We supply cleaning equipment to firms that build poultry houses and conveyor plants. Under cages and conveyors, manure and spilt material is still shovelled by hand, because loaders with a driver's seat don't fit. We need a radio-controlled tracked crawler with a scraper blade at each end. It must push heaps ahead of it and drag material out of dead ends. The operator stands clear, in a ventilated building or outdoors.

Floors are concrete, litter or wet manure, with loose stones, dust and hosing down. Many sites have only an ordinary socket, or none. One fitter services the machine in an alley with little room at its sides. If the radio link is lost, the machine must stop, hold its position, and stay stopped until the operator starts it again.

It works with our 2.4 GHz handset, and its electrical supply must be 12 V, like our other machines.

| Need | Target or limit |
|---|---|
| Volume | 100 a year |
| Length, blades in any position | at most 2,500 mm |
| Width | at most 1,400 mm |
| Height, closed for work | at most 1,050 mm |
| Mass, ready for work | at most 1,200 kg |
| Mean ground pressure | at most 25 kPa |
| Push at either cutting edge | 6.5 kN |
| Stuck material lifted by a blade | 100 kg |
| Travel of each cutting edge | 150 mm above ground to 100 mm below |
| Speed | at least 2.5 km/h |
| Slope, nose up or down | 25 degrees |
| Mixed work between refuelling or recharging | at least 5 h |
| Outside air at full power | up to 30 °C |

# The design

**What the brief asks of the machine**

I take 1,050 kg ready for work, a weight of 10.3 kN. Pushing 6.5 kN, with 1 kN allowed for rolling, needs 7.5 kN of track pull. A 25 degree slope without a push needs 10.3 × sin 25° + 1 = 5.4 kN, so the push governs. It may also come at a blade's corner, or as a blow.

**Decisions**

1. **Diesel engine, hydraulic drive.** Five hours at a mean 8 kW is 40 kWh. At 0.15 kWh/kg a battery weighs some 270 kg, and a 3.6 kW socket takes 11 hours to charge it. A 16 kW diesel with a 20 L tank refuels in minutes. Oil then drives tracks and blades without shafts through the frame. The fresh air that the exhaust needs indoors has still to be worked out.

2. **One pump section for each track.** With a shared flow, the easier track would take the oil and the machine would swerve. So a triple gear pump gives 8 cm³ to each track and 4 cm³ to the blades. At 160 bar it takes 20 cm³ × 16 MPa / 2π / 0.9 = 57 N m. The alternator adds 7, and the engine gives 70.

3. **Wheel motors without gearboxes.** Each track needs 3.75 kN × 0.172 m = 645 N m. A 315 cm³ orbital motor gives 315 × 16 / 2π × 0.85 = 680 N m, and turns at 46 rpm on 16 L/min: 3 km/h. A fast motor would need a reducer as well. The motor's tapered roller bearings carry the sprocket, and its spring-applied brake must hold 10,300 N × sin 25° / 2 × 0.172 m = 374 N m on the slope; the maker has yet to give its torque.

4. **Tracks 200 mm wide, 1,215 mm between axles.** Ground pressure is 10.3 kN / (2 × 1.215 × 0.2 m²) = 21 kPa; 150 mm tracks would give 28. Two rollers a side carry about 2.6 kN each if the end wheels carry none, and a fixed skid guides the upper run. More rollers would support the belt better over stones, but add bearings and seals in the manure.

5. **A sprung idler.** Full pull in reverse loads the idler with 7.9 kN. The spring is set to 8.8 kN, so the track stays tight. A stone can push the idler back 25 mm, at 14.2 kN. A grease cylinder takes up wear.

**Holding the motor beside its track**

6. With full recoil and full pull together, the sprocket sees 14.2 + 3.95 = 18 kN, 96 mm outside the middle of its 12 mm plate. The plate alone would reach 18,150 × 96 / 4,416 mm³ = 395 MPa, over the yield of S355. Two 8 mm ribs make it a channel, at about 75 MPa, and just under 100 across the nearer motor bolts.

**Two blades that both face the nose**

7. The front blade pushes. The rear one trails, so the machine can back into a dead end with it raised, lower it, and drive out with the load. A rear blade facing outward could only push. Both are 1,256 mm wide over their wings, 53 mm beyond the tracks on each side.

8. **Arms inside the tracks, one cylinder in the middle.** Arms outside would make the machine about 1,290 mm wide, wider than its blades. The cylinder has a 50 mm bore, 28 mm rod and 150 mm stroke, and swings a blade from 14 degrees down to 23 up. Its rod side pulls 1,348 mm² × 16 MPa = 21.5 kN. At the lowest position that lifts 21.5 × 196 / 572 = 7.4 kN at the front edge, a large reserve for breaking caked material loose.

9. **Wear goes into a bolted edge.** The mouldboards are 8 mm S355. The cutting edges are 12 mm wear steel on seven M12 plough bolts, whose square necks can't turn while the nuts are undone.

**Heat, dust and service under a low hood**

10. Water and oil shed up to 18.5 kW. At 0.55 m³/s the air warms by 18,500 / (1.13 × 1,005 × 0.55) = 30 K. The engine's pulley is 0.8 m from the cooler, so a belt can't drive the fan; a 450 W electric one does. It draws 38 A and the controls 8.5 A, from a 65 A alternator. A baffle keeps hot air from coming round again.

11. The oil tank, filled with 26 L, has its breather at mid-length. On 25 degrees the air pocket reaches 425 mm from the high end of the 680 mm tank, past the breather at 340.

12. The hood is hinged at the nose, with latches at the tail and two gas struts. A side hinge would need room in the alley. The rear bow swings past the cooler with 16 mm to spare.

13. **Stopping.** The stop button and a stop relay lie in series ahead of the valve coils. Lost radio or a stalled controller drops the relay: valves centre, brakes set, engine stops. Restarting takes the key.

14. **Hoses and cables.** Pressure hoses pass through edged openings and bend on 75 or 90 mm, with slack at the cylinders. The hood's loom crosses at the hinge, where it moves least. Fuel lines run on the side away from the exhaust.

**Making 100 a year**

- Plates, tanks and hood: laser cut and folded, which needs no special dies. Frame plates are S235, loaded ones S355, the hood's panels 2 mm DC01.
- Tubes: sawn hollow section, vented where welding closes them.
- Frame: welded in a jig, with the bored ears on one ground bar through each axis. The motor seats are milled after the ribs are welded on.
- Sprockets (42CrMo4) and idlers (cast steel): sand cast with 2 degrees of draft in their holes, then machined. The sprocket's teeth are hardened.
- Rollers, pivot pins and cylinder pins: turned, hardened and ground.
- Cylinders: honed tube, chromed rods, cast iron glands and pistons.
- Bought: engine, pump, valves, motors, tracks, cooler, bearings, seals, struts, latches, battery, radio.

**Assembly**

1. Weld and paint the frame.
2. Slide in the idlers with their tensioners; bolt in the rollers, motors and sprockets.
3. Pin on cylinders and blades; fit lock valves and hoses.
4. Bolt down the fuel tank, then lower in engine and pump as one unit.
5. Add oil tank, valves, cooler, baffle, air cleaner, battery and controls.
6. Lay the tracks round their wheels with the idlers back, close the joints, and pump the belts tight through the side windows.
7. Hang the hood, clip on its struts and latch it.

**Check against the brief**

The model that follows still has its lock valves on the frame, and its blades have no height sensors. Those two changes, given under the trade-offs, hold up its release, and so do the test of the belts' joint, the question put there to the buyer and the points left open above and below.

| Target | Verdict |
|---|---|
| 100 a year | Our own processes need no costly tooling; ask the belt's maker whether its joint needs a new mould |
| Length | Met: at most 2,270 mm |
| Width, height | Met: 1,256 and 950 mm |
| Mass | Met by estimate: 1,000 kg dry, 1,050 with fluids |
| Ground pressure | Met: 21 kPa |
| Push 6.5 kN | Not shown: 7.9 kN gross is only 5% over the 7.5 needed, so hose losses and the motor's real efficiency must be worked in; grip must reach 0.63 of the weight, to be tested, or 0.55 if ballasted to 1,200 kg |
| Lift 100 kg | Met: 7.4 kN at the front edge, less the blade's own weight |
| Edge travel | Met: rear edge 205 mm up and 112 down, front 267 and 150 |
| Speed | Met: 3 km/h |
| 25 degree slope | Pull and oil tank suffice; the brakes' torque is to be confirmed, grip and stability to be tested |
| 5 h of work | Met by estimate: about 7 h at half power, from 20 L × 0.84 kg/L / (0.3 kg/kWh × 8 kW) |
| 30 °C | To be tested in a heat run |
| Dust, hosing down | Open: the control box is IP66, but the fuse box and relays need a sealed housing, then a hosing test |
| 12 V, 2.4 GHz | 12 V met; the receiver is a 2.4 GHz one, its pairing with the handset is to be tested |
| Stop on lost radio | Provided for; to be tested |

**Trade-offs I accept, except where a change or a question follows**

- The lowest points between the tracks are the motor plates, 108 mm above ground; the belly bolts have 142.
- Beside an end wall, the rear edge can't reach the last 235 mm. Question to the buyer: may that strip be left to hand tools?
- The arms are only 270 mm apart. A push on a blade's corner puts 21 kN on one pivot, and a hard blow there puts more; pins, ears and arms must be calculated for it before release.
- The lock valves sit on the frame, so a burst hose between valve and cylinder drops the blade. They must move onto the cylinders, joined to the ports without a hose; their room as the cylinders swing has to be worked out.
- The open hood needs 2.1 m of headroom.
- An endless belt comes off sideways, and changing one needs more room than the alley gives. So the belt has a joint: its end cores lap, and four M10 screws hold them from the tread, with no pin to pull out sideways. Once they are out, the belt draws off lengthwise. The joint must carry 14.2 / 2 + 3.95 = 11 kN, which puts 11,050 / (4 × 58 mm²) = 48 MPa of shear on its screws; its life in manure has to be tested.
- With the front blade raised 16 degrees, or the rear one 21, its edge is level with its pivots. The relief valve then can't soften a head-on blow, so the manual limits travel with a blade that high to 1 km/h, where a blow has a ninth of its energy at 3 km/h. This rests on the operator, as nothing on the machine measures a blade's height. That can't stay so: each blade needs a height sensor, by which the controller limits the speed.

design.py (build123d, millimetres) builds the pieces and their assembly, and ends with product, the parts list, where each made piece names the folder of its shop programs. Its other words: bodies: what moves as one, the first standing still; joins: how the copies of a body hold; joints: a tree, each at 0 in the pose drawn; stops: copies that meet at the end of a range; loops: pins that close a linkage; couples: gears, screws, belts and cables; rolls: how it runs on the floor; springs: their two ends; cables: drawn only; order: each copy with the way it comes from, and how far; show: about six seconds of the product at work; along: threaded on before the wire is fixed; bends: pressed aside as the other moves; yearly: how many are made in a year; spec: the ratings, loads, sizes and flows of such a product; drives: what moves each axis; tools: tool points with their payload. Part 1 of 4:

FILE: design.py
"""Radio-controlled diesel-hydraulic crawler with a scraper blade at each end. The nose points to -X; left is -Y."""

from math import atan2, cos, degrees, hypot, pi, radians, sin, tan

from build123d import *


CUT = Mode.SUBTRACT
SIDES = (-1, 1)
CLEAR = {5: 5.5, 6: 6.6, 8: 9, 10: 11, 12: 13.5, 14: 15.5, 20: 21}  # clearance holes for metric screws
G1, G12, G38 = (33.25, 2.309), (20.96, 1.814), (16.66, 1.337)  # ISO 228 pipe threads: diameter, pitch
PRESS = 0.08  # interference of press fits, twice IT8
SMA = (6.35, 0.706)  # 1/4-36 thread of the aerial's socket

# ---- Track and running gear
PITCH, LINKS, TEETH = 90, 39, 12
BELT_JOINT, BELT_SCREWS, BELT_SEAT = 30, ((7, 40), (-4, 72)), 20  # the link where the belt's ends lap; its M10 screws, and the height of their seats
TRACK_Y, TRACK_W = 475, 200
WHEEL_R, CARCASS_R, AXLE_Z = 155, 186, 200
SPROCKET_X, SPROCKET_TURN = 515, 8
WHEELBASE = (LINKS - TEETH) * PITCH / 2
IDLER_X = SPROCKET_X - WHEELBASE
ROLLER_XS, ROLLER_R = (-283, 131), 65
ROLLER_Z = AXLE_Z - WHEEL_R + ROLLER_R
ROLLER_HALF, ROLLER_WAIST, WAIST_R, ROLLER_SEAT, AXLE_THREAD = 72, 42, 31, 46, 25
WAIST_FLARE = 8  # leads the guide horns in, and clears the recoil spring
IDLER_HALF, IDLER_SEAT, IDLER_RIM = 45, 19, 16
B6205, B6206 = (25, 52, 15), (30, 62, 16)  # ISO 15 bearings: bore, outside, width
CIRCLIP_GROOVE, SEAL_GAP, SHOULDER_W = 2.15, 3, 4  # DIN 472 groove width; bearing to lip seal; shoulder
SPROCKET_HALF, SPROCKET_TIP, HUB_R, HUB_HALF = 13, 178, 45, 30
WHEEL_HOLES, WHEEL_HOLE_D, WHEEL_HOLE_R = 6, 46, 86
DRAFT = 2

# ---- Track beam
BEAM_T, BEAM_BEND, BEAM_HALF = 6, 8, 90
BEAM_Z0, BEAM_Z1, BEAM_END = 85, 300, 300
BEAM_IN = BEAM_HALF - BEAM_T
NOSE_TOP_X, NOSE_TIP, NOSE_FOOT_X = -660, (-733, 188), -642
COVER_X, COVER_Z, COVER_BOLTS = -83, 207, 132
WELD_NUT = (17, 8, 12.5)  # DIN 929 M10: flats, height, pilot
GUIDE_X0, GUIDE_X1, GUIDE_W, GUIDE_H, GUIDE_PLAY = -688, -458, 25, 16, 0.5
BULKHEAD_X, PLATE = -41, 12
WINDOW = (64, 80, 16)  # the way to the grease valve, behind the middle of the cover
SKID_X, SKID_T, END_Z0, GUSSET_T, GUSSET_ZS = -60, 20, 120, 8, (146, 279)
FORK_PLAY = 3  # room round the yoke, where it passes between the fork's ties
HORN_WAY, HORN_WAY_Z = 90, 140  # room under the beam's end and bulkheads for the guide horns of a track that rides over a stone

# ---- Tensioner
BLOCK_W, BLOCK_H, BLOCK_NOSE, BLOCK_TAIL, BLOCK_Y, BLOCK_THREAD = 30, 50, 35, 245, 68, 23
YOKE_T, YOKE_BOLT_Z, RECOIL, ADJUST = 20, 12, 25, 60
# The spring, 215 N/mm with ground ends, is set to 8.8 kN, above the 7.9 kN that full pull in reverse puts on the idler; at full recoil it gives 14.2 kN, at 675 MPa, 29 from solid
SPRING_WIRE, SPRING_D, SPRING_COILS, SPRING_FITTED, SPRING_FREE = 18, 100, 9, 252, 293
YOKE_R = SPRING_D / 2 + 3
TAIL = SPRING_FREE - SPRING_FITTED + 15  # the nut starts on the free spring, and draws it up
GREASE_D, GREASE_BORE, GREASE_DEPTH, GREASE_COLLAR, COLLAR_D, COLLAR_FLATS = 60, 25, 136, 13, 70, 65
SEAT_AT = YOKE_T + SPRING_FITTED
GREASE_END = SEAT_AT + PLATE + GREASE_COLLAR
RAM_LENGTH, RAM_HEAD, RAM_HEAD_D, RAM_STUD, RAM_GROOVE, RAM_WAY, GREASE_WAY = 187, 57, 40, 30, (10.5, 2.4), 14, 9
VALVE_SEAT, VALVE_SPOT, VALVE_THREAD = 16, 24, 12  # from the ram's axis; spot face; length of thread
WITNESS_AT, WITNESS_D = GREASE_END - 35, 3  # grease comes out here when the ram has taken up 25 mm of wear
YOKE_X = IDLER_X + BLOCK_TAIL

# ---- Travel motor: 125 mm pilot, four M12 on a 160 mm circle, 45 mm shaft with a 1:10 taper
MOTOR_Y = TRACK_Y - BEAM_HALF - PLATE
PILOT, MOTOR_PCD, SHAFT_D, TAPER = 125, 160, 45, 0.1
HUB_AT = TRACK_Y - MOTOR_Y
MOTOR_PORT_X, MOTOR_PORT_UP, MOTOR_PORT_IN = 26, 125, 153
KEY_W, KEY_TOP = 12, 25.5
MOTOR_PLATE_HALF, MOTOR_RIB_T, MOTOR_RIB_Z = 92, 8, 85  # two ribs make the plate a channel, from the cheek to beyond the motor's bolts

# ---- Centre frame
DECK_T, DECK_BEND, DECK_Z, DECK_SKIRT = 6, 8, 522, 42
DECK_X0, DECK_X1, DECK_Y = -815, 684, 410
UNDER_Z = DECK_Z - DECK_T
CHEEK_T, CHEEK_Y, BELLY_Z = 8, 300, 150
PIVOT_XS, PIVOT_Z = (-570, 310), 185  # front, rear
AXLE_TUBE, AXLE_TUBE_T, EAR_REACH = 100, 6, 65
TUBE_GUSSET, TUBE_GUSSET_X = 75, 34
VENT, VENT_AT, GUARD_T = 5, 75, 4
TUBE_W, TUBE_H, TUBE_T, RELIEF_D = 80, 60, 5, 8
ANCHOR, ANCHOR_REACH = (-55, 270), 40  # cylinder's fixed pin from the blade pivot
AXLE_TUBE_XS = [x + s * (EAR_REACH + AXLE_TUBE / 2) for x, s in zip(PIVOT_XS, (1, -1))]
BELLY_BOLTS = [(x, y) for x in AXLE_TUBE_XS for y in (-250, 250)]
CHEEK_WAYS = [((-565, 410), (90, 80, 25)), ((-165, 415), (170, 70, 25))]  # for the front blade's hoses: middle, size and corner

# ---- Blades: sizes run outward from the pivot and up from it, with the blade on the ground
BLADE_RAISED, BLADE_HALF, WING_T = 12, 620, 8
BOARD_T, BOARD_BEND, BOARD_LIP, BOARD_FLANGE = 8, 15, 78, 45
ROLL_START = -42
FRONT = dict(face=505, top=54, way=1, radius=100, angle=57, wing=[(600, 99, 25), (441, 88, 10), (421, -72, 15), (513, -125, 60), (553, -168, 40), (650, -188, 16)], eye=(467, 41, 18, 42))
REAR = dict(face=628, top=90, way=-1, radius=105, angle=62, wing=[(547, 108, 35), (714, 122, 15), (715, -44, 60), (559, -184, 60), (485, -184, 15)], eye=(689, 70, 24, 54))
EDGE_T, EDGE_W, EDGE_START, EDGE_BOLT, EDGE_BOLTS, EDGE_PITCH, EDGE_BEVEL = 12, 100, 4, 36, 7, 190, 35
ARM_Y, ARM_HEEL, BOSS_D, BOSS_HALF, BOSS_PLAY = 135, 42, 50, 38, 0.1
EDGE_LAND, EDGE_SHORT, EDGE_HOLE, EDGE_SQUARE = 2, 10, 14, 12.5
PLOUGH_HEAD, PLOUGH_NECK, PLOUGH_LENGTH = 24.6, 11, 35  # DIN 608 M12: head, depth of head and square, length
LIFT_PIN, TIE_X, BRACE = (334, 93), 370, 190
RIB, RIB_TOE = 130, 12
PIVOT_D, PIN_D, BUSH_WALL, PIN_PLAY, SIDE_PLAY, PIN_NOSE = 30, 25, 3, 0.25, 1, 16  # the welding jig holds the ears in line to 0.2; pressed in, a bush closes by about 0.07
KEEPER_T, KEEPER_EDGE, KEEPER_BOLT = 6, 9, 22  # DIN 15058 pattern axle holder

# ---- Blade cylinder, 50 x 28 x 150; lengths run from the fixed pin
BORE, BARREL_D, ROD_D, STROKE = 50, 60, 28, 150
EYE_D, EYE_HALF, EYE_FLAT = 60, 32, 26
BARREL_AT, BARREL_LENGTH, PISTON_AT, PISTON_LENGTH, SHUT = 38, 242, 54, 30, 330
GLAND_THREAD, GLAND_PITCH, GLAND_SCREW, GLAND_IN, GLAND_FLANGE = 54, 1.5, 18, 46, 14
PORTS_AT, PORT_SPIGOT, PORT_HEIGHT, PORT_THREAD = (52, 240), 12, 20, 12
MOUTH_D, MOUTH_DEPTH = 51, 47  # the bore is eased past the port, so that the piston's seal goes in untouched
ROD_LENGTH, ROD_STUD = SHUT - EYE_FLAT - PISTON_AT - PISTON_LENGTH, 28

# ---- Hood
HOOD_T, HOOD_BEND, HOOD_Y, SILL_Z, ROOF_Z = 2, 2, 475, 485, 950
HOOD_X0, HOOD_X1, BROW_X, BROW_Z, TAIL_LEAN = -865, 682, -748, 862, 2.6
CREASE_Z, CREASE_RISE, SHOULDER_LEAN, SEAM = 775, 4.6, 27.5, 0.12
SLOT_L, SLOT_W, SLOT_PITCH, SLOT_RISE = 100, 13, 120, 36
SIDE_SLOTS_AT, SHOULDER_SLOTS_AT, SHOULDER_ROWS = (390, 622), (-113, 42), (4, 4, 3, 2)
GRILLE_ROWS, GRILLE_Z, GRILLE_PITCH, GRILLE_RISE, GRILLE_HOLE = (13,) * 6 + (11, 11, 9, 9), 584, 67.5, 29, (30, 15)
EXHAUST_AT, EXHAUST_D = (-1166, 42), 130
LAMP_X, LAMP_PITCH, LAMP_Z, LAMPS, SWITCHES_AT, PANEL_HOLE = -154, 101, 904, 5, ((41, 812), (139, 814)), 22.5
AERIAL_AT, CLIP_AT, BUMPER_X = (510, 658), (0, 703), 144
RAIL, RAIL_T, RAIL_Z, RAIL_X0, RAIL_X1, BOW_Z, SLEEVE_D = 25, 2, 503, -858, 676, 547.5, 12
HINGE, HINGE_Y, HINGE_D, LUG_T, HOOD_OPEN = (-845, 500), 384, 12, 6, 65
STRUT_FOOT, STRUT_HEAD, STRUT_Y, STRUT_EYE, STRUT_OUT = (-521, 494), (-822, 635), 429, 10, 445  # a lever of 132 mm shut and 55 open
POST_W, POST_T = 70, 8
LATCH_Y, LATCH_Z, LATCH_OUT, LATCH_SCREWS, CATCH_Z, CATCH_T, CATCH_LIP = 236, 672, 21, [(x, y) for x in (-22, 22) for y in (-15, -73)], 488, 8, 4
LATCH_DROP, LATCH_SWING, LOOP_OUT, CATCH_OUT = 6, 30, 9.5, 18  # the loop is drawn in toward the deck; undone, it hangs plumb, 6 mm clear of the catch
BUFFER_X, BUFFER_Y, BUFFER_D, BUFFER_H, PAD_T, SIDE_BUFFER = 648, 350, 40, 20, 6, 35
TAIL_BOW_Z = DECK_Z + BUFFER_H + PAD_T + RAIL / 2

# ---- Under the hood
ENGINE_AT, FLYWHEEL_PCD, BELL = Vector(90, 0, 595), 260, 96
MOUNT_XS, MOUNT_Y, MOUNT_H, BLOCK_HALF, PAD_Y, FOOT_T, FOOT_BOLT = (-280, 50), 178, 30, 110, 146, 6, (20, 58)
PUMP_BOLTS, PUMP_PILOT, PUMP_TOP, SUCTION = 106.4, 82.55, 107, (55, 70, -28)  # SAE A flange
PUMP_PORTS = dict(right=60, left=135, blades=205)  # 8, 8 and 4 cm3, from the flange
EXHAUST_PORT, EXHAUST_BOLTS, EXHAUST_STAY, INTAKE_PORT = Vector(-432, -115, 205), 64, Vector(-408, -128, -3), Vector(-390, 110, 205)
SILENCER_AT, TAIL_PIPE, CLEANER_AT, CLEANER_FOOT = Vector(-470, -235, 715), 203, Vector(-480, 110, 800), 75
SHIELD_T, SHIELD_OUT, SHIELD_BOLTS = 1.5, 80, (200, 50)
VALVE_AT, VALVE_HALF, SECTION, WORK_PORT_Y = Vector(350, -240, 650), 120, 45, 22
HOSE_WAY = ((VALVE_AT.X + 7, VALVE_AT.Y + 26), (212, 140, 20))
SECTION_XS = dict(zip(("front", "rear", "right", "left"), [(k - 1.5) * SECTION for k in range(4)]))
COOLER_AT, COOLER_HALF, COOLER_DEEP = Vector(555, 0, 710), 200, 35  # the hood's rear bow swings past it with 16 mm
BAFFLE_X, BAFFLE_T, BAFFLE_GAP, BAFFLE_TABS, BAFFLE_BOLT = COOLER_AT.X - COOLER_DEEP, 2, 32, (255, 395), (185, 175)
STAND_T, STAND_BOLTS, STAND_FOOT = 6, (145, 185), (28, 22)
# The oil tank leaves the engine room to sway on its mounts; its breather stands at mid-length, above the oil on a slope either way
OIL = dict(length=680, width=165, height=320, t=3, at=(125, 305), turn=0, top=((0, 40),), side=((285, 45),), floor=(200, -45), back=((175, 255),))
FUEL = dict(length=460, width=200, height=240, t=2, at=(-690, 0), turn=90, top=((165, 0), (60, 0)), side=((185, 50),), floor=(150, 0), back=())
# The oil comes back through a filter in the hatch, crosses a weir, and leaves at the other end of the tank
HATCH_X, HATCH, HATCH_WAY, RING_T, GASKET_T, HATCH_T = -190, (250, 150, 12), (206, 106, 20), 10, 2, 6
HATCH_BOLTS = [(x, y) for x in (-114, -38, 38, 114) for y in (-64, 64)] + [(-114, 0), (114, 0)]
FILTER_X, FILTER_HOLE, FILTER_BOLTS, FILTER_FLANGE, WEIR_X, WEIR_H, DRAIN_WAY = -45, 66, 90, 10, -150, 180, 70
TANK_FLOOR, TANK_FOOT, TANK_BOLT, TANK_BOSS_H, TANK_SPIGOT = 10, 18, 62, 16, 45
TRAY_T, BAR_T, STAY_X, STAY_LENGTH = 2, 4, 131, 225
BATTERY_AT, BATTERY = Vector(-425, 320, DECK_Z + TRAY_T), (238, 129, 203)  # JIS B24 case
EARTH_AT = Pos(-380, 228, DECK_Z)
FUSES_AT, FUSES_BOLT = Vector(-705, 340, DECK_Z), 76
BOX_AT, BOX, BOX_BOLTS = Vector(20, -325, DECK_Z), (200, 150, 60), (224, 110)
PCB, PCB_SCREWS, PCB_Z, PCB_Y, LID_SCREWS = (150, 100, 1.6), (140, 90), 12, -8, (184, 134)
SOCKETS = dict(hood=(-1, -30), supply=(-1, 30), valves=(1, 30), engine=(1, -30))
SOCKET_Z = 42
HEADERS = dict(hood=(-62, -17), supply=(-62, 28), valves=(64, 0), engine=(52, -41), radio=(-20, 43))  # on the driver board
LOCKS_AT, LOCK, LOCK_BOLTS, LOCK_PORTS = ((-385, 415), (45, 330)), (90, 40, 66), 36, 40

LOOM_Y, HINGE_LOOM_Y, SUPPLY_X, FAN_LEAD_Y, RAIL_LOOM_Y, TIE_BORE, TIE_UP, CLIP_DROP = -370, -290, -578, -226, -459, 16, 11.5, 19  # ways of the looms

O_CORD, BACK_UP = 3.5, 1.4  # ISO 3601 cord of the gland's seal, NBR 90 Shore; width of a back-up ring
ROD_CUP, PISTON_RING = (36, 6.3), (39, 4.2)  # diameter and width of the grooves, ISO 5597 for the rod and ISO 7425-1 for the piston


# ---------------------------------------------------------------- helpers
def at(origin, up=(0, 0, 1), x=None):
    return Plane(origin, x_dir=x, z_dir=up).location


def polar(r, angle):
    return r * cos(radians(angle)), r * sin(radians(angle))


def outline(points, plane=Plane.XY):
    """A polygon; a third number rounds that corner."""
    with BuildSketch(plane) as s:
        Polygon(*[p[:2] for p in points], align=None)
        for p in points:
            if len(p) > 2:
                fillet(s.vertices().sort_by_distance((p[0], p[1], 0))[0], p[2])
    return s.sketch


def strip(points, t, r, plane=Plane.XZ):
    """Section of bent sheet: one face runs through the points, the metal lies to their left. A third number is that bend's own inner radius."""
    spots = [Vector(p[:2]) for p in points]
    ways = [(b - a).normalized() for a, b in zip(spots, spots[1:])]
    near, far = [], []
    for k, spot in enumerate(spots):
        a, b = ways[max(k - 1, 0)], ways[min(k, len(ways) - 1)]
        other = spot + Vector(-a.Y - b.Y, a.X + b.X) * (t / (1 + a.dot(b)))
        turn, inner = a.cross(b).Z, points[k][2] if len(points[k]) > 2 else r
        near.append((spot.X, spot.Y) + ((inner + t * (turn > 0),) if abs(turn) > 1e-6 else ()))
        far.append((other.X, other.Y) + ((inner + t * (turn < 0),) if abs(turn) > 1e-6 else ()))
    return outline(near + far[::-1], plane)


def chamfered(points):
    """Corners (r, z) of a turned section; a third number breaks that corner."""
    out = []
    for k, p in enumerate(points):
        if len(p) < 3:
            out.append(p)
            continue
        for q in (points[k - 1], points[(k + 1) % len(points)]):
            share = p[2] / hypot(q[0] - p[0], q[1] - p[1])
            out.append((p[0] + (q[0] - p[0]) * share, p[1] + (q[1] - p[1]) * share))
    return out


def section(points):
    return outline(chamfered(points), Plane.XZ)


def both_ends(points):
    """A section that is the same on both sides of z = 0, from its upper half."""
    return points + [(p[0], -p[1], *p[2:]) for p in points[::-1]]


def sleeve(bore, d, z0, z1, edge=0.5):
    return [(d / 2, z0, edge), (d / 2, z1, edge), (bore / 2, z1, edge), (bore / 2, z0, edge)]


def groove(r, to, z, half):
    return [(r, z - half), (to, z - half), (to, z + half), (r, z + half)]


def block(x0, x1, y0, y1, z0, z1, r=0, mode=Mode.ADD):
    corners = [(x0, y0), (x1, y0), (x1, y1), (x0, y1)]
    extrude(outline([(*c, r) if r else c for c in corners], Plane.XY.offset(z0)), z1 - z0, dir=(0, 0, 1), mode=mode)


def rod(d, start, way, length, mode=Mode.ADD):
    with Locations(at(start, way)):
        Cylinder(d / 2, length, align=(Align.CENTER, Align.CENTER, Align.MIN), mode=mode)


def hexagon(flats, z0, z1, mode=Mode.ADD):
    extrude(outline([polar(flats / 2 / cos(pi / 6), 60 * k) for k in range(6)], Plane.XY.offset(z0)), z1 - z0, dir=(0, 0, 1), mode=mode)


def meet(*planes):
    """The point that three planes share."""
    normals = [p.z_dir for p in planes]
    total = sum((normals[k - 2].cross(normals[k - 1]) * p.origin.dot(p.z_dir) for k, p in enumerate(planes)), Vector())
    return total / normals[0].dot(normals[1].cross(normals[2]))


corners = lambda size, y=0: [(a * size[0] / 2, y + b * size[1] / 2) for a in SIDES for b in SIDES]


def on(plane, point):
    local = plane.to_local_coords(Vector(point))
    return local.X, local.Y


def spot(place, *point):
    return (place * Pos(*point)).position


PX, NX, PY, NY, PZ, NZ = (1, 0, 0), (-1, 0, 0), (0, 1, 0), (0, -1, 0), (0, 0, 1), (0, 0, -1)

# ---------------------------------------------------------------- standard parts
HEX = {5: (8, 3.5, 4.7), 6: (10, 4, 5.2), 8: (13, 5.3, 6.8), 10: (16, 6.4, 8.4), 12: (18, 7.5, 10.8), 14: (21, 8.8, 12.8), 20: (30, 12.5, 18)}  # flats, head, nut


def make_bolt(d, length):
    flats, head, _ = HEX[d]
    with BuildPart() as p:
        hexagon(flats, 0, head)
        revolve(section([(0, 0), (flats, 0), (flats, head - flats * 0.3), (flats * 0.48, head), (0, head)]), Axis.Z, mode=Mode.INTERSECT)
        rod(d, (0, 0, 0), NZ, length)
    return p.part


def make_screw(d, length, head_d, head_h, crown):
    """Socket cap, button or pan head."""
    with BuildPart() as p:
        revolve(section([(0, -length), (d / 2, -length), (d / 2, 0), (head_d / 2, 0), (head_d / 2, head_h, crown), (0, head_h)]), Axis.Z)
        hexagon(d * 0.6, head_h * 0.45, head_h, CUT)
    return p.part


def make_plough_bolt():
    with BuildPart() as p:
        revolve(section([(0, -PLOUGH_LENGTH), (6, -PLOUGH_LENGTH, 1), (6, 6 - PLOUGH_HEAD / 2), (PLOUGH_HEAD / 2, 0), (0, 0)]), Axis.Z)
        block(-6, 6, -6, 6, -PLOUGH_NECK, 0, 1)
    return p.part


def make_set_screw(d, length):
    with BuildPart() as p:
        rod(d, (0, 0, 0), NZ, length)
        hexagon(d / 2, -d * 0.6, 0, CUT)
    return p.part


def make_studding(d, length):
    with BuildPart() as p:
        rod(d, (0, 0, 0), NZ, length)
    return p.part


def make_weld_nut():
    flats, high, pilot = WELD_NUT
    with BuildPart() as p:
        hexagon(flats, 0, high)
        rod(pilot - 0.1, (0, 0, 0), NZ, 1.1)
        Hole(5)
    return p.part


def make_nut(d, collar=0):
    flats, _, high = HEX[d]
    with BuildPart() as p:
        hexagon(flats, 0, high)
        if collar:
            rod(flats * 0.9, (0, 0, high), PZ, collar)
        Hole(d / 2)
    return p.part


def make_ring(bore, d, width):
    """Washer, seal, guide band or one ring of a bearing."""
    with BuildPart() as p:
        with BuildSketch():
            Circle(d / 2)
            Circle(bore / 2, mode=CUT)
        extrude(amount=width)
    return p.part


def make_split_ring(bore, d, width):
    """Guide band or back-up ring."""
    with BuildPart() as p:
        add(make_ring(bore, d, width))
        block(0, d, -0.5, 0.5, 0, width, mode=CUT)
    return p.part


def make_rod_seal():
    """U-cup, with its lips toward -Z."""
    r, outer, high = ROD_D / 2, ROD_CUP[0] / 2, ROD_CUP[1] - 0.5
    with BuildPart() as p:
        revolve(section([(r, 0), (r - 0.35, 1 - high), (r + 0.3, -high), (r + 1.3, -high), (r + 2, -3), (outer - 1.3, -high), (outer - 0.3, -high), (outer + 0.35, 1 - high), (outer, 0)]), Axis.Z)
    return p.part


def make_piston_seal():
    root, half = PISTON_RING[0] / 2, PISTON_RING[1] / 2 - 0.1
    with BuildPart() as p:
        revolve(section(both_ends([(BORE / 2 + 0.3, half, 0.6), (root - 0.5, half, 1.2)])), Axis.Z)
    return p.part


def make_clinch_nut():
    with BuildPart() as p:
        revolve(section([(2.5, -0.9), (3.2, -0.9), (3.2, 0), (4.35, 0), (4.35, 2), (2.5, 2)]), Axis.Z)
    return p.part


def make_o_ring(bore, cord):
    with BuildPart() as p:
        Torus((bore + cord) / 2, cord / 2)
    return p.part


def make_circlip(d):
    with BuildPart() as p:
        with BuildSketch():
            Circle(d / 2 + 1.5)
            Circle(d / 2 - 3, mode=CUT)
            with Locations((d / 2, 0)):
                Rectangle(14, 16, mode=CUT)
        extrude(amount=2)
    return p.part


def make_e_clip():
    with BuildPart() as p:
        with BuildSketch():
            Circle(10)
            Circle(5, mode=CUT)
            with Locations((10, 0)):
                Rectangle(20, 8.5, mode=CUT)
        extrude(amount=1.2)
    return p.part


def make_nipple():
    with BuildPart() as p:
        rod(10, (0, 0, 0), NZ, 7)
        hexagon(11, 0, 4)
        add(Pos(0, 0, 4) * make_nipple_head())
    return p.part


def make_grease_valve():
    """One turn of its hexagon lets the grease out along the groove, while the thread still holds it."""
    with BuildPart() as p:
        rod(14, (0, 0, 0), NZ, VALVE_THREAD)
        rod(21, (0, 0, 0), PZ, 3)
        hexagon(19, 3, 32)
        add(Pos(0, 0, 32) * make_nipple_head())
        block(5.5, 7, -1, 1, -VALVE_THREAD, -1.5, mode=CUT)
    return p.part


def make_nipple_head():
    with BuildPart() as p:
        revolve(section([(0, 0), (3, 0), (2.2, 5), (3.2, 7), (2.2, 10), (0, 10)]), Axis.Z)
    return p.part


def make_edge_strip(size, t):
    """Rubber U section on the rim of an opening in a plate of thickness t."""
    w, h, r = size
    with BuildPart() as p:
        with BuildSketch():
            RectangleRounded(w + 12, h + 12, r + 6)
            RectangleRounded(w - 5, h - 5, r - 2.5, mode=CUT)
        extrude(amount=t / 2 + 2, both=True)
        with BuildSketch():
            Rectangle(2 * w, 2 * h)
            RectangleRounded(w, h, r, mode=CUT)
        extrude(amount=t / 2, both=True, mode=CUT)
    return p.part


def make_grommet():
    with BuildPart() as p:
        revolve(section(both_ends([(SLOT_W / 2, HOOD_T / 2), (8.5, HOOD_T / 2), (8.5, 3, 1), (2.1, 3)])), Axis.Z)
    return p.part


def make_tie_mount():
    with BuildPart() as p:
        block(-16, 16, -8, 8, 0, 3, 2)
        rod(TIE_BORE + 2.6, (-2.5, 0, TIE_UP), PX, 5)
        rod(TIE_BORE, (-2.5, 0, TIE_UP), PX, 5, CUT)
    return p.part


def make_p_clip():
    with BuildPart() as p:
        block(-10, 10, -CLIP_DROP, 10, 0, 2, 3)
        rod(15, (-10, -CLIP_DROP, 7.7), PX, 20)
        rod(10.2, (-10, -CLIP_DROP, 7.7), PX, 20, CUT)
        rod(CLEAR[8], (0, 0, 0), PZ, 2, CUT)
    return p.part


ADAPTOR_HEX, SWIVEL_AT = 8, 9


def make_adaptor(thread):
    """ISO 8434-6: one end goes into the port, the other has the 60 degree cone for a swivel nut."""
    with BuildPart() as p:
        rod(thread[0], (0, 0, -10), PZ, SWIVEL_AT + 20)
        hexagon(round(thread[0] * 1.3), 0, ADAPTOR_HEX)
        Hole(thread[0] / 4)
    return p.part


def make_hose_end(thread, length):
    """Swivel nut and crimped ferrule, measured from the port's face."""
    with BuildPart() as p:
        hexagon(round(thread[0] * 1.3), SWIVEL_AT, SWIVEL_AT + 15)
        rod(thread[0] + 3, (0, 0, SWIVEL_AT + 15), PZ, length - SWIVEL_AT - 15)
        rod(thread[0], (0, 0, SWIVEL_AT), PZ, 10, CUT)
        Hole(thread[0] / 4)
    return p.part


# ---------------------------------------------------------------- track and wheels
def link_place(run):
    """A place on the track's inner face, so far along the pitch line from the sprocket's top; Z points outward."""
    arc, half = TEETH * PITCH / 2, LINKS * PITCH / 2
    turn, run = 180 * (run // half), run % half
    place = Pos(WHEELBASE / 2 - max(run - arc, 0), 0, 0) * Rot(0, 180 * min(run / arc, 1), 0)
    return Rot(0, turn, 0) * place * Pos(0, 0, WHEEL_R)


def make_track():
    thick, high, edge = CARCASS_R - WHEEL_R, AXLE_Z - WHEEL_R, TRACK_W / 2
    links = lambda shift: [link_place((k + shift - SPROCKET_TURN * TEETH / 360) * PITCH) for k in range(LINKS)]
    lugs, horns = [], []
    for s in SIDES:
        with BuildPart() as lug:
            loft([outline([(-w + 12, s * 24), (w + 12, s * 24), (w - 12, s * y), (-w - 12, s * y)], Plane.XY.offset(z)) for w, y, z in ((30, edge - 1, thick - 7), (16, edge - 14, high))])
        with BuildPart() as horn:
            loft([outline([(-w, s * y0), (w, s * y0), (w, s * y1), (-w, s * y1)], Plane.XY.offset(z)) for w, y0, y1, z in ((17, 19, 37, 3), (8, 23, 33, -30))])
        lugs += [place * Pos(0, 0, -2 * (abs(place.position.X) > WHEELBASE / 2)) * lug.part for place in links(0.25 + s / 4)]  # bent round a wheel, a lug stands lower
        horns += [place * horn.part for place in links(0.5)]
    lap, screw = links(0.5)[BELT_JOINT], make_screw(10, 16, 16, 10, 1)
    seats = [lap * Pos(x, s * y, BELT_SEAT) for x, y in BELT_SCREWS for s in SIDES]
    with BuildPart() as p:
        with BuildSketch(Plane.XZ):
            SlotCenterToCenter(WHEELBASE, 2 * CARCASS_R)
            SlotCenterToCenter(WHEELBASE, 2 * WHEEL_R, mode=CUT)
        extrude(amount=edge, both=True)
        add(lugs + horns)
        with Locations(*[place * Pos(0, 0, 7) for place in links(0)]):
            Box(48, 34, 36, mode=CUT)  # pockets for the teeth, between the forged cores
        with Locations(*seats):
            Cylinder(9, 30, align=(Align.CENTER, Align.CENTER, Align.MIN), mode=CUT)  # ways to the joint's screws, from the tread
        add([seat * screw for seat in seats])
    return p.part


def wheel_holes(half):
    """The six holes of a cast wheel, with draft from the parting."""
    wide = WHEEL_HOLE_D / 2 + (half + 10) * tan(radians(DRAFT))
    with BuildPart() as p:
        with PolarLocations(WHEEL_HOLE_R, WHEEL_HOLES, 30):
            Cone(WHEEL_HOLE_D / 2, wide, half + 10, align=(Align.CENTER, Align.CENTER, Align.MIN))
        mirror(about=Plane.XY)
    return p.part


SPROCKET_HUB = both_ends([(HUB_R + 10, SPROCKET_HALF - 2), (HUB_R + 1, SPROCKET_HALF + 7), (HUB_R, HUB_HALF), (0, HUB_HALF)])
SPROCKET_BORE = [(0, -HUB_HALF), (SHAFT_D / 2, -HUB_HALF), (SHAFT_D / 2 - TAPER * HUB_HALF, HUB_HALF), (0, HUB_HALF)]


def sprocket_casting(stock=0):
    flanks = ((-7.4, WHEEL_R + 0.5, 12), (-2.6, SPROCKET_TIP, 6), (2.6, SPROCKET_TIP, 6), (7.4, WHEEL_R + 0.5, 12))
    with BuildPart() as p:
        extrude(outline([(*polar(r, 360 / TEETH * k + a), corner) for k in range(TEETH) for a, r, corner in flanks]), SPROCKET_HALF, taper=DRAFT)
        mirror(about=Plane.XY)
        add(wheel_holes(SPROCKET_HALF), mode=CUT)
        revolve(section([(r, z + stock * z / HUB_HALF * (abs(z) == HUB_HALF)) for r, z in SPROCKET_HUB]), Axis.Z)
    return p.part


def make_sprocket():
    with BuildPart() as p:
        add(sprocket_casting())
        revolve(section(SPROCKET_BORE), Axis.Z, mode=CUT)
        block(0, KEY_TOP, -KEY_W / 2, KEY_W / 2, -HUB_HALF, HUB_HALF, mode=CUT)
    return p.part


def bearing_bore(bearing, seat, half):
    """From the hub's face inward: seal seat, circlip groove, bearing seat, shoulder."""
    r, clip = bearing[1] / 2, seat + bearing[2]
    return [(r, half, 1), (r, clip + CIRCLIP_GROOVE), (r + 1.5, clip + CIRCLIP_GROOVE), (r + 1.5, clip), (r, clip), (r, seat), (r - SHOULDER_W, seat)]


def idler_section(stock=0):
    crown = [(WHEEL_R + stock * 1.3, 0)] if stock else []
    side = [(WHEEL_R + stock, IDLER_RIM), (WHEEL_R - 22, IDLER_RIM), (WHEEL_R - 36, 9), (HUB_R + 16, 9), (HUB_R + 2, 21), (HUB_R, IDLER_HALF + stock)]
    return crown + both_ends(side + ([(0, IDLER_HALF + stock)] if stock else bearing_bore(B6206, IDLER_SEAT, IDLER_HALF)))


def make_idler(stock=0):
    with BuildPart() as p:
        revolve(section(idler_section(stock)), Axis.Z)
        add(wheel_holes(9), mode=CUT)
    return p.part


ROLLER = both_ends([(WAIST_R, ROLLER_WAIST), (ROLLER_R, ROLLER_WAIST, WAIST_FLARE), (ROLLER_R, ROLLER_HALF, 3)] + bearing_bore(B6205, ROLLER_SEAT, ROLLER_HALF))
ROLLER_AXLE = both_ends([(16, ROLLER_SEAT), (B6205[0] / 2, ROLLER_SEAT), (B6205[0] / 2, BEAM_IN - 0.5, 1), (7, BEAM_IN - 0.5), (7, BEAM_IN - AXLE_THREAD), (0, BEAM_IN - AXLE_THREAD)])
ROLLER_COLLAR = sleeve(B6205[0] + 0.1, 32, 0, BEAM_IN - ROLLER_SEAT - B6205[2])
BLOCK_IN, IDLER_PIN = BLOCK_Y - BLOCK_W / 2, 25
IDLER_AXLE = both_ends([(19, IDLER_SEAT), (B6206[0] / 2, IDLER_SEAT), (B6206[0] / 2, BLOCK_IN - 0.5, 1), (IDLER_PIN / 2 - 0.03, BLOCK_IN - 0.5), (IDLER_PIN / 2 - 0.03, BLOCK_IN + BLOCK_W - 1, 1), (0, BLOCK_IN + BLOCK_W - 1)])
IDLER_COLLAR = sleeve(B6206[0] + 0.1, 38, 0, BLOCK_IN - IDLER_SEAT - B6206[2])


def make_roller():
    with BuildPart() as p:
        revolve(section(ROLLER), Axis.Z)
    return p.part


def make_roller_axle():
    with BuildPart() as p:
        revolve(section(ROLLER_AXLE), Axis.Z)
    return p.part


def make_roller_collar():
    with BuildPart() as p:
        revolve(section(ROLLER_COLLAR), Axis.Z)
    return p.part


def make_idler_axle():
    with BuildPart() as p:
        revolve(section(IDLER_AXLE), Axis.Z)
    return p.part


def make_idler_collar():
    with BuildPart() as p:
        revolve(section(IDLER_COLLAR), Axis.Z)
    return p.part


# ---------------------------------------------------------------- tensioner
def make_slide_block():
    with BuildPart() as p:
        block(-BLOCK_NOSE, BLOCK_TAIL, -BLOCK_H / 2, BLOCK_H / 2, -BLOCK_W / 2, BLOCK_W / 2)
        Hole(IDLER_PIN / 2)
        rod(10, (-BLOCK_NOSE, 0, 0), PX, BLOCK_NOSE, CUT)  # M10 set screw
        for s in SIDES:
            rod(10, (BLOCK_TAIL, s * YOKE_BOLT_Z, 0), NX, BLOCK_THREAD, CUT)  # M10
    return p.part


def make_yoke_plate():
    with BuildPart() as p:
        with BuildSketch():
            RectangleRounded(2 * (BLOCK_Y + BLOCK_W / 2), BLOCK_H - 2, 3)
            Circle(YOKE_R)
            Circle(CLEAR[20] / 2, mode=CUT)
            with GridLocations(2 * BLOCK_Y, 2 * YOKE_BOLT_Z, 2, 2):
                Circle(CLEAR[10] / 2, mode=CUT)
        extrude(amount=YOKE_T)
    return p.part


GREASE_BARREL = [(0, -TAIL), (10, -TAIL, 1.6), (10, YOKE_T + RECOIL), (GREASE_D / 2 - 0.5, YOKE_T + RECOIL, 2), (GREASE_D / 2 - 0.5, SEAT_AT - 2), ((GREASE_D + PRESS) / 2, SEAT_AT), ((GREASE_D + PRESS) / 2, GREASE_END - GREASE_COLLAR),
                 (COLLAR_D / 2, GREASE_END - GREASE_COLLAR), (COLLAR_D / 2, GREASE_END, 1), (GREASE_BORE / 2, GREASE_END, 1), (GREASE_BORE / 2, GREASE_END - GREASE_DEPTH), (0, GREASE_END - GREASE_DEPTH)]
RAM_R, RAM_SEAL, RAM_VALVE = GREASE_BORE / 2 - 0.03, 10 - RAM_LENGTH, COVER_X - BULKHEAD_X
RAM_CENTRE = 0.5  # seat for the lathe's centre, at 60 degrees
RAM = [(RAM_WAY / 2, RAM_CENTRE / tan(pi / 6) - RAM_LENGTH), (RAM_WAY / 2 + RAM_CENTRE, -RAM_LENGTH), (RAM_R, -RAM_LENGTH, 1), *groove(RAM_R, RAM_GROOVE[0], RAM_SEAL, RAM_GROOVE[1]), (RAM_R, -RAM_HEAD), (RAM_HEAD_D / 2, -RAM_HEAD), (RAM_HEAD_D / 2, 0),
       (10, 0), (10, RAM_STUD + 10, 1.6), (0, RAM_STUD + 10), (0, RAM_VALVE), (RAM_WAY / 2, RAM_VALVE)]


def make_grease_barrel():
    with BuildPart() as p:
        revolve(section(GREASE_BARREL), Axis.Z)
        for s in SIDES:  # flats, to hold it against the preload nut
            block(s * COLLAR_FLATS / 2, s * GREASE_D, -GREASE_D, GREASE_D, GREASE_END - GREASE_COLLAR, GREASE_END, mode=CUT)
        rod(WITNESS_D, (0, 0, WITNESS_AT), NY, GREASE_D, CUT)
    return p.part


def make_grease_ram():
    with BuildPart() as p:
        revolve(section(RAM), Axis.Z)
        rod(VALVE_SPOT, (VALVE_SEAT, 0, RAM_VALVE), PX, RAM_HEAD_D, CUT)
        rod(14, (VALVE_SEAT, 0, RAM_VALVE), NX, VALVE_THREAD + 3, CUT)  # M14 x 1.5
        rod(12.5, (VALVE_SEAT, 0, RAM_VALVE), NX, VALVE_THREAD + 6, CUT)
    return p.part


def make_spring_seat():
    return make_ring(GREASE_D, SPRING_D + 4, PLATE)


def make_recoil_spring():
    return make_ring(SPRING_D - 2 * SPRING_WIRE, SPRING_D, SPRING_FITTED)


# ---------------------------------------------------------------- travel motor
MOTOR_BOLTS = [polar(MOTOR_PCD / 2, 45 + 90 * k) for k in range(4)]
NUT_AT = HUB_AT + HUB_HALF + 5


def make_motor_case():
    with BuildPart() as p:
        revolve(section([(0, -195), (52, -195, 6), (52, -170), (60, -170, 2), (60, -122), (68, -122, 4), (68, -20), (PILOT / 2 - 0.03, -20), (PILOT / 2 - 0.03, PLATE + 2, 1), (55, PLATE + 2),
                         (55, 66, 5), (SHAFT_D / 2 + 0.05, 66), (SHAFT_D / 2 + 0.05, 0), (0, 0)]), Axis.Z)
        block(-76, 76, -76, 76, -20, 0, 18)
        block(-48, 48, 40, MOTOR_PORT_UP, -MOTOR_PORT_IN - 28, -MOTOR_PORT_IN + 28, 5)  # counterbalance valve
        for x, y in MOTOR_BOLTS:
            rod(12, (x, y, 0), NZ, 20, CUT)
        for s in SIDES:
            rod(G12[0], (s * MOTOR_PORT_X, MOTOR_PORT_UP, -MOTOR_PORT_IN), NY, 14, CUT)
    return p.part


def make_motor_shaft():
    start, end = HUB_AT - HUB_HALF, HUB_AT + HUB_HALF - 2
    with BuildPart() as p:
        revolve(section([(0, 0.1), (SHAFT_D / 2, 0.1), (SHAFT_D / 2, start), (SHAFT_D / 2 - TAPER * (end - start) / 2, end), (15, end), (15, NUT_AT + 36, 1.5), (0, NUT_AT + 36)]), Axis.Z)
        block(10, KEY_TOP - 0.3, -KEY_W / 2 + 0.02, KEY_W / 2 - 0.02, start + 6, end - 6)
        rod(6.1, (0, -20, NUT_AT + 25), PY, 40, CUT)
    return p.part


def make_slotted_nut():
    with BuildPart() as p:
        hexagon(46, 0, 21)
        rod(42, (0, 0, 21), PZ, 9)
        Hole(15)
        with Locations((0, 0, 26)), PolarLocations(0, 3):
            Box(7, 50, 10, mode=CUT)
    return p.part


def make_split_pin():
    with BuildPart() as p:
        revolve(section([(0, -27), (2.4, -27), (3.45, -17), (3.45, -15.2), (3, -15.2), (3, 27), (0, 27)]), Axis.Z)  # the legs' tips are spread
        block(-0.7, 0.7, -4, 4, -27, 20, mode=CUT)
        with Locations(at((0, 0, 29), PX)):
            Torus(4.5, 1.6)
    return p.part


# ---------------------------------------------------------------- track beam
BEAM_FLAT = BEAM_Z1 - BEAM_T - BEAM_BEND - 1
beam_side = lambda top: outline([(BEAM_END, BEAM_Z0), (BEAM_END, top), (NOSE_TOP_X, top), (NOSE_TOP_X, BEAM_FLAT), (*NOSE_TIP, 20), (NOSE_FOOT_X, BEAM_Z0, 20)], Plane.XZ)


def make_beam(side):
    """Outer wall and top, folded as one."""
    points = [(side * BEAM_HALF, BEAM_Z0), (side * BEAM_HALF, BEAM_Z1), (-side * BEAM_HALF, BEAM_Z1)]
    with BuildPart() as p:
        extrude(strip(points[::side], BEAM_T, BEAM_BEND, Plane.YZ.offset(BEAM_END)), BEAM_END - NOSE_TIP[0], dir=NX)
        extrude(beam_side(BEAM_Z1 + 1), BEAM_HALF + 1, both=True, mode=Mode.INTERSECT)
        block(IDLER_X - 50, IDLER_X + 230, -22, 22, BEAM_FLAT, BEAM_Z1, 12, CUT)  # idler slot
        with Locations(*[at((x, 0, ROLLER_Z), PY) for x in ROLLER_XS]):
            Hole(CLEAR[14] / 2)
        with BuildSketch(Plane((COVER_X, side * BEAM_HALF, COVER_Z), PX, (0, -side, 0))):
            RectangleRounded(*WINDOW)
            with GridLocations(COVER_BOLTS, 0, 2, 1):
                Circle(WELD_NUT[2] / 2)
        extrude(amount=BEAM_T, mode=CUT)
    return p.part


def make_beam_wall():
    with BuildPart() as p:
        extrude(beam_side(BEAM_Z1 - BEAM_T), BEAM_T / 2, both=True)  # inner wall
        with Locations(*[at((x, 0, ROLLER_Z), PY) for x in ROLLER_XS]):
            Hole(CLEAR[14] / 2)
    return p.part


def make_grease_cover():
    with BuildPart() as p:
        with BuildSketch():
            RectangleRounded(170, 110, 8)
            with GridLocations(COVER_BOLTS, 0, 2, 1):
                Circle(CLEAR[10] / 2, mode=CUT)
        extrude(amount=GUARD_T)
    return p.part


def make_guide():
    with BuildPart() as p:
        Box(GUIDE_X1 - GUIDE_X0, GUIDE_W, GUIDE_H)
    return p.part


def make_fork_tie():
    """One above the yoke and one below it join the beam's walls behind the guides, so that the idler's side load can't spread them."""
    half = BEAM_IN - 0.2
    with BuildPart() as p:
        block(-half, half, BLOCK_H / 2 + FORK_PLAY, AXLE_Z - END_Z0, 0, PLATE)
        Hole(YOKE_R + FORK_PLAY)
    return p.part


def make_bulkhead():
    half, top = BEAM_IN - 0.2, BEAM_Z1 - BEAM_T - AXLE_Z - 0.2
    with BuildPart() as p:
        extrude(outline([(-half, HORN_WAY_Z - AXLE_Z), (half, HORN_WAY_Z - AXLE_Z), (half, top, BEAM_BEND + 1), (-half, top, BEAM_BEND + 1)]), PLATE)
        Hole(CLEAR[20] / 2)
    return p.part


def make_beam_end():
    half = [(HORN_WAY / 2, HORN_WAY_Z, 10), (HORN_WAY / 2, END_Z0, 5), (BEAM_HALF, END_Z0), (BEAM_HALF, BEAM_Z1, BEAM_BEND + BEAM_T)]
    with BuildPart() as p:
        extrude(outline(half + [(-q[0], *q[1:]) for q in half[::-1]]), BEAM_T)
    return p.part


MOTOR_ROOT = AXLE_TUBE_XS[1] + AXLE_TUBE / 2 - SPROCKET_X


def make_motor_plate():
    half = MOTOR_PLATE_HALF
    with BuildPart() as p:
        extrude(outline([(MOTOR_ROOT, -half), (half, -half, 20), (half, half, 20), (MOTOR_ROOT, half)]), PLATE)
        Hole(PILOT / 2)
        with Locations(*MOTOR_BOLTS):
            Hole(CLEAR[12] / 2)
    return p.part


def make_motor_rib():
    deep = MOTOR_Y - CHEEK_Y - CHEEK_T / 2
    with BuildPart() as p:
        extrude(outline([(MOTOR_ROOT, 0), (72, 0), (72, 12), (-75, deep, 60), (MOTOR_ROOT, deep)]), MOTOR_RIB_T / 2, both=True)
    return p.part


def make_beam_gusset():
    with BuildPart() as p:
        extrude(outline([(0, 0), (75, 0), (75, 8), (22, 65, 60), (8, 150), (0, 150)]), GUSSET_T / 2, both=True)
    return p.part


def make_skid():
    high = AXLE_Z + WHEEL_R - BEAM_Z1 - 2
    with BuildPart() as p:
        extrude(outline([(-150, 0), (150, 0), (150, 10), (70, high, 80), (-70, high, 80), (-150, 10)], Plane.XZ), SKID_T / 2, both=True)
    return p.part


# ---------------------------------------------------------------- centre frame
def tube(w, h, t, x0, x1):
    """Hollow section along X, w across Y and h across Z."""
    with BuildPart() as p:
        with BuildSketch(Plane.YZ.offset(x0)):
            RectangleRounded(w, h, 2 * t)
            RectangleRounded(w - 2 * t, h - 2 * t, t, mode=CUT)
        extrude(amount=x1 - x0)
    return p.part


def make_axle_tube():
    with BuildPart() as p:
        add(tube(AXLE_TUBE, AXLE_TUBE, AXLE_TUBE_T, BEAM_HALF - TRACK_Y, TRACK_Y - BEAM_HALF))
        for _, y in BELLY_BOLTS[:2]:
            rod(6, (y, 0, -AXLE_TUBE / 2), PZ, AXLE_TUBE_T, CUT)  # M6
    return p.part


def make_tube_gusset():
    high = BEAM_Z1 - BELLY_Z - AXLE_TUBE
    with BuildPart() as p:
        extrude(outline([(0, 0), (TUBE_GUSSET, 0), (TUBE_GUSSET, 8), (8, high), (0, high)]), BEAM_T / 2, both=True)
    return p.part


def make_top_tube():
    with BuildPart() as p:
        add(tube(TUBE_W, TUBE_H, TUBE_T, CHEEK_T / 2 - CHEEK_Y, CHEEK_Y - CHEEK_T / 2))
        rod(VENT, (VENT_AT, 0, -TUBE_H / 2), PZ, TUBE_T, CUT)
        for x, y in TUBE_RELIEFS:  # room for the tips of the valve stand's bolts
            rod(RELIEF_D, (x, y, TUBE_H / 2), NZ, TUBE_T + 1, CUT)
    return p.part


def make_cheek(valves):
    with BuildPart() as p:
        with BuildSketch(Plane.XZ):
            add(outline([(DECK_X0 + 20, UNDER_Z), (DECK_X0 + 20, 465), (DECK_X0 + 2, 465), (-690, 250, 60), (-560, 250, 20), (-535, BELLY_Z), (275, BELLY_Z), (300, 280, 40), (455, 340, 40), (520, 470, 40), (640, 490), (640, UNDER_Z)]))
            with Locations(*[(x, BELLY_Z) for x in AXLE_TUBE_XS]):
                RectangleRounded(AXLE_TUBE + 0.4, 2 * AXLE_TUBE + 0.4, 12, mode=CUT)
            if valves:  # ways for the front blade's hoses, and M8 for the lock valves
                for middle, size in CHEEK_WAYS:
                    with Locations(middle):
                        RectangleRounded(*size, mode=CUT)
                with Locations(*LOCKS_AT), GridLocations(LOCK_BOLTS, 0, 2, 1):
                    Circle(4, mode=CUT)
        extrude(amount=CHEEK_T / 2, both=True)
    return p.part


def keeper_holes(pin, way):
    """Two M8 beside a pin; way: degrees from the pin to its keeper."""
    return [(pin[0] + x, pin[1] + y) for x, y in (polar(KEEPER_BOLT * 2 ** 0.5, way + s * 45) for s in SIDES)]


def ear(points, pin, d, way):
    with BuildPart() as p:
        with BuildSketch(Plane.XZ):
            add(outline(points))
            with Locations(pin):
                Circle(d / 2, mode=CUT)
            with Locations(*keeper_holes(pin, way)):
                Circle(4, mode=CUT)
        extrude(amount=PLATE / 2, both=True)
    return p.part


def make_pivot_ear():
    return ear([(-EAR_REACH, -35), (35, -35, 34), (35, 35, 34), (-EAR_REACH, 56)], (0, 0), PIVOT_D, 180)


def make_anchor_ear():
    under = UNDER_Z - TUBE_H - PIVOT_Z - ANCHOR[1]
    return ear([(-ANCHOR_REACH, 42), (-ANCHOR_REACH, under), (-105, under), (-105, under - 12), (-20, -44, 60), (30, -32, 28), (30, 32, 28)], (0, 0), PIN_D, 180)


def make_belly_plate():
    with BuildPart() as p:
        with BuildSketch():
            with Locations((sum(AXLE_TUBE_XS) / 2, 0)):
                RectangleRounded(AXLE_TUBE_XS[1] - AXLE_TUBE_XS[0] + 70, 2 * CHEEK_Y - 30, 15)
                Circle(30, mode=CUT)  # drain
            with Locations(*BELLY_BOLTS):
                Circle(CLEAR[6] / 2, mode=CUT)
        extrude(amount=GUARD_T)
    return p.part


# Places of what stands on the deck
tank_place = lambda tank: Pos(*tank["at"], DECK_Z) * Rot(0, 0, tank["turn"])

tank_ends = lambda tank: [tank_place(tank) * Rot(0, 0, a) * Pos(tank["length"] / 2, 0, 0) for a in (0, 180)]
tank_bolts = lambda tank: [end * Pos(TANK_FOOT, s * TANK_BOLT, tank["t"]) for end in tank_ends(tank) for s in SIDES]
STANDS = [Pos(VALVE_AT.X + s * VALVE_HALF, VALVE_AT.Y, DECK_Z) * Rot(0, 0, 90 - 90 * s) for s in SIDES] + [Pos(COOLER_AT.X, s * COOLER_HALF, DECK_Z) * Rot(0, 0, 90 * s) for s in SIDES]
STAND_FEET = [stand * Pos(STAND_FOOT[0], s * STAND_FOOT[1], STAND_T) for stand in STANDS for s in SIDES]
CLEANER_FEET = [Pos(CLEANER_AT.X - CLEANER_FOOT, CLEANER_AT.Y + s * STAND_FOOT[1], DECK_Z + FOOT_T) for s in SIDES]
STAYS = [Pos(BATTERY_AT) * Pos(s * STAY_X, 0, -TRAY_T) for s in SIDES]
BOX_FEET = [Pos(BOX_AT) * Pos(a * BOX_BOLTS[0] / 2, b * BOX_BOLTS[1] / 2, 4) for a in SIDES for b in SIDES] + [Pos(FUSES_AT) * Pos(s * FUSES_BOLT, 0, 4) for s in SIDES]
MOUNTS = [Pos(x, s * MOUNT_Y, DECK_Z) * Rot(0, 0, 90 * s) for s in SIDES for x in MOUNT_XS]
BUFFERS = [Pos(BUFFER_X, s * BUFFER_Y, DECK_Z) for s in SIDES]
BAFFLE_FEET = [Pos(BAFFLE_X + 18, s * y, DECK_Z + BAFFLE_T) for s in SIDES for y in (BAFFLE_TABS[0] + 15, BAFFLE_TABS[1] - 15)]
DRAINS = [tank_place(tank) * Pos(*tank["floor"], 0) for tank in (OIL, FUEL)]
DECK_BOLTS = STAND_FEET + tank_bolts(OIL) + tank_bolts(FUEL) + CLEANER_FEET + BAFFLE_FEET
DECK_TAPS = DECK_BOLTS + BOX_FEET + STAYS + BUFFERS + [EARTH_AT]  # M6


def make_deck():
    low, relief = DECK_Z - DECK_SKIRT, DECK_T + DECK_BEND + 6
    with BuildPart() as p:
        extrude(strip([(DECK_X1, low), (DECK_X1, DECK_Z), (DECK_X0, DECK_Z), (DECK_X0, low)], DECK_T, DECK_BEND), DECK_Y - relief, both=True)
        extrude(strip([(DECK_Y, low), (DECK_Y, DECK_Z), (-DECK_Y, DECK_Z), (-DECK_Y, low)], DECK_T, DECK_BEND, Plane.YZ.offset(DECK_X0 + relief)), DECK_X1 - DECK_X0 - 2 * relief, dir=PX)
        with BuildSketch(Plane.XY.offset(UNDER_Z)):
            with Locations((-128, 0)):
                RectangleRounded(490, 296, 25)  # engine well
            with Locations(HOSE_WAY[0]):
                RectangleRounded(*HOSE_WAY[1])
            for d, places in ((6, DECK_TAPS), (CLEAR[10], MOUNTS), (DRAIN_WAY, DRAINS)):
                with Locations(*[(place.position.X, place.position.Y) for place in places]):
                    Circle(d / 2)
        extrude(amount=DECK_T, mode=CUT)
        with Locations(at((STRUT_FOOT[0], 0, STRUT_FOOT[1]), PY)):
            Hole(CLEAR[8] / 2)
    return p.part


def make_deck_lug():
    reach = DECK_X0 - HINGE[0]
    with BuildPart() as p:
        extrude(outline([(reach, -19), (reach, 8), (14, 14, 10), (-14, 14, 13), (-14, -14, 13)]), LUG_T / 2, both=True)
        Hole(HINGE_D / 2 + 0.1)
    return p.part


def make_catch():
    lip = LOOP_OUT + 4
    with BuildPart() as p:
        extrude(outline([(0, -7), (5, -7), (5, 0), (lip, 0), (lip, -CATCH_LIP), (CATCH_OUT, -CATCH_LIP, 2), (CATCH_OUT, 9, 3), (5, 15), (5, 19), (0, 19)], Plane.XZ), CATCH_T / 2, both=True)
    return p.part


# ---------------------------------------------------------------- blades
EDGE_BOLT_XS = [(k - (EDGE_BOLTS - 1) / 2) * EDGE_PITCH for k in range(EDGE_BOLTS)]


def lip_place(blade):
    """On the working face where the roll ends: Y runs down the lip, Z stands out of the face."""
    way, (out, down) = blade["way"], polar(blade["radius"], blade["angle"])
    return at((blade["face"] + way * (blade["radius"] - out), 0, ROLL_START - down), (way * out, 0, down), (0, -way, 0))


def edge_bolts(blade):
    """On the back of the lip, with Z out of it."""
    return [lip_place(blade) * at((x, EDGE_BOLT, -BOARD_T), NZ) for x in EDGE_BOLT_XS]


def make_mouldboard(blade, holes=True):
    face, top, way, end = blade["face"], blade["top"] - BOARD_T, blade["way"], spot(lip_place(blade), 0, BOARD_LIP, 0)
    points = [(end.X, end.Z), (face, ROLL_START - blade["radius"] * tan(radians(blade["angle"] / 2)), blade["radius"]), (face, top), (face + way * BOARD_FLANGE, top)]
    with BuildPart() as p:
        extrude(strip(points[::way], BOARD_T, BOARD_BEND), BLADE_HALF, both=True)
        if holes:
            with Locations(*edge_bolts(blade)):
                Hole(EDGE_HOLE / 2, BOARD_T + 1)
    return p.part


EDGE_END = EDGE_START + EDGE_W
EDGE = [(EDGE_START, 0), (EDGE_END, 0), (EDGE_END, EDGE_LAND), (EDGE_END - (EDGE_T - EDGE_LAND) / tan(radians(EDGE_BEVEL)), EDGE_T), (EDGE_START, EDGE_T)]


def edge_blank():
    with BuildPart() as p:
        block(EDGE_SHORT - BLADE_HALF, BLADE_HALF - EDGE_SHORT, EDGE_START, EDGE_END, 0, EDGE_T)
        for x in EDGE_BOLT_XS:  # the bolts' square necks can't turn in these
            block(x - EDGE_SQUARE / 2, x + EDGE_SQUARE / 2, EDGE_BOLT - EDGE_SQUARE / 2, EDGE_BOLT + EDGE_SQUARE / 2, 0, EDGE_T, mode=CUT)
    return p.part


def make_cutting_edge():
    with BuildPart() as p:
        add(edge_blank())
        extrude(outline(EDGE, Plane.YZ), BLADE_HALF, both=True, mode=Mode.INTERSECT)
        with Locations(*[(x, EDGE_BOLT, EDGE_T) for x in EDGE_BOLT_XS]):
            CounterSinkHole(6, PLOUGH_HEAD / 2, EDGE_T, 90)
    return p.part


def make_wing(blade):
    x, z, wide, high = blade["eye"]
    with BuildPart() as p:
        with BuildSketch(Plane.XZ):
            add(outline(blade["wing"]))
            with Locations((x, z)):
                SlotOverall(high, wide, rotation=90, mode=CUT)  # lashing eye
        extrude(amount=WING_T / 2, both=True)
    return p.part


arm_end = lambda blade: blade["face"] - BOARD_T * (blade["way"] > 0)


def make_arm(blade):
    with BuildPart() as p:
        add(tube(TUBE_H, TUBE_W, TUBE_T, -ARM_HEEL, arm_end(blade)))
        with Locations(Plane.XZ):
            Hole(BOSS_D / 2)
    return p.part


def make_arm_tie():
    with BuildPart() as p:
        add(tube(TUBE_H, TUBE_W, TUBE_T, TUBE_H / 2 - ARM_Y, ARM_Y - TUBE_H / 2))
        rod(VENT, (VENT_AT, 0, -TUBE_W / 2), PZ, TUBE_T, CUT)
    return p.part


def make_brace():
    with BuildPart() as p:
        extrude(outline([(0, 10), (0, BRACE), (-12, BRACE), (-BRACE, 12), (-BRACE, 0), (-10, 0)]), WING_T / 2, both=True)
    return p.part


def make_rib(blade):
    """Backs the roll of the mouldboard from under an arm."""
    way, end, under = blade["way"], arm_end(blade), -TUBE_W / 2
    centre = blade["face"] + way * blade["radius"]

    def on_roll(angle, lift=0):
        out, down = polar(abs(centre - end) + way * lift, angle)
        return centre - way * out, ROLL_START - down

    with BuildPart() as p:
        with BuildSketch(Plane.XZ):
            with BuildLine():
                ThreePointArc(on_roll(0), on_roll(blade["angle"] / 2), on_roll(blade["angle"]))
                Polyline(on_roll(blade["angle"]), on_roll(blade["angle"], RIB_TOE), (end - RIB, under - RIB_TOE), (end - RIB, under), (end, under), on_roll(0))
            make_face()
        extrude(amount=PLATE / 2, both=True)
    return p.part


def make_lift_ear(blade):
    (x, z), end, near, far, top = LIFT_PIN, arm_end(blade), TIE_X - TUBE_H / 2 - 0.2, TIE_X + TUBE_H / 2 + 0.2, TUBE_W / 2
    return ear([(x - 30, z + 44, 29), (x - 30, 30, 20), (near - 12, -20), (near, -20), (near, top, 3), (far, top, 3), (far, -20), (end, -20), (end, 40), (x + 40, z + 40, 50)], LIFT_PIN, PIN_D, 0)


ARM_BOSS = sleeve(PIVOT_D + 2 * BUSH_WALL, BOSS_D - BOSS_PLAY, -BOSS_HALF, BOSS_HALF)
bush_section = lambda d, half: sleeve(d, d + 2 * BUSH_WALL + PRESS, -half, half)
pin_span = lambda half: half + SIDE_PLAY + PLATE


def make_arm_boss():
    with BuildPart() as p:
        revolve(section(ARM_BOSS), Axis.Z)
    return p.part


def make_bush(d, half):
    with BuildPart() as p:
        revolve(section(bush_section(d, half)), Axis.Z)
    return p.part


def pin_section(d, half):
    r, end = (d - PIN_PLAY) / 2, pin_span(half) + PIN_NOSE
    return [(0, -pin_span(half) - 2), (r, -pin_span(half) - 2, 1.5), (r, end, 1), (5, end), (5, end - 10), (GREASE_WAY / 2, end - 10), (GREASE_WAY / 2, -6), (0, -6)]
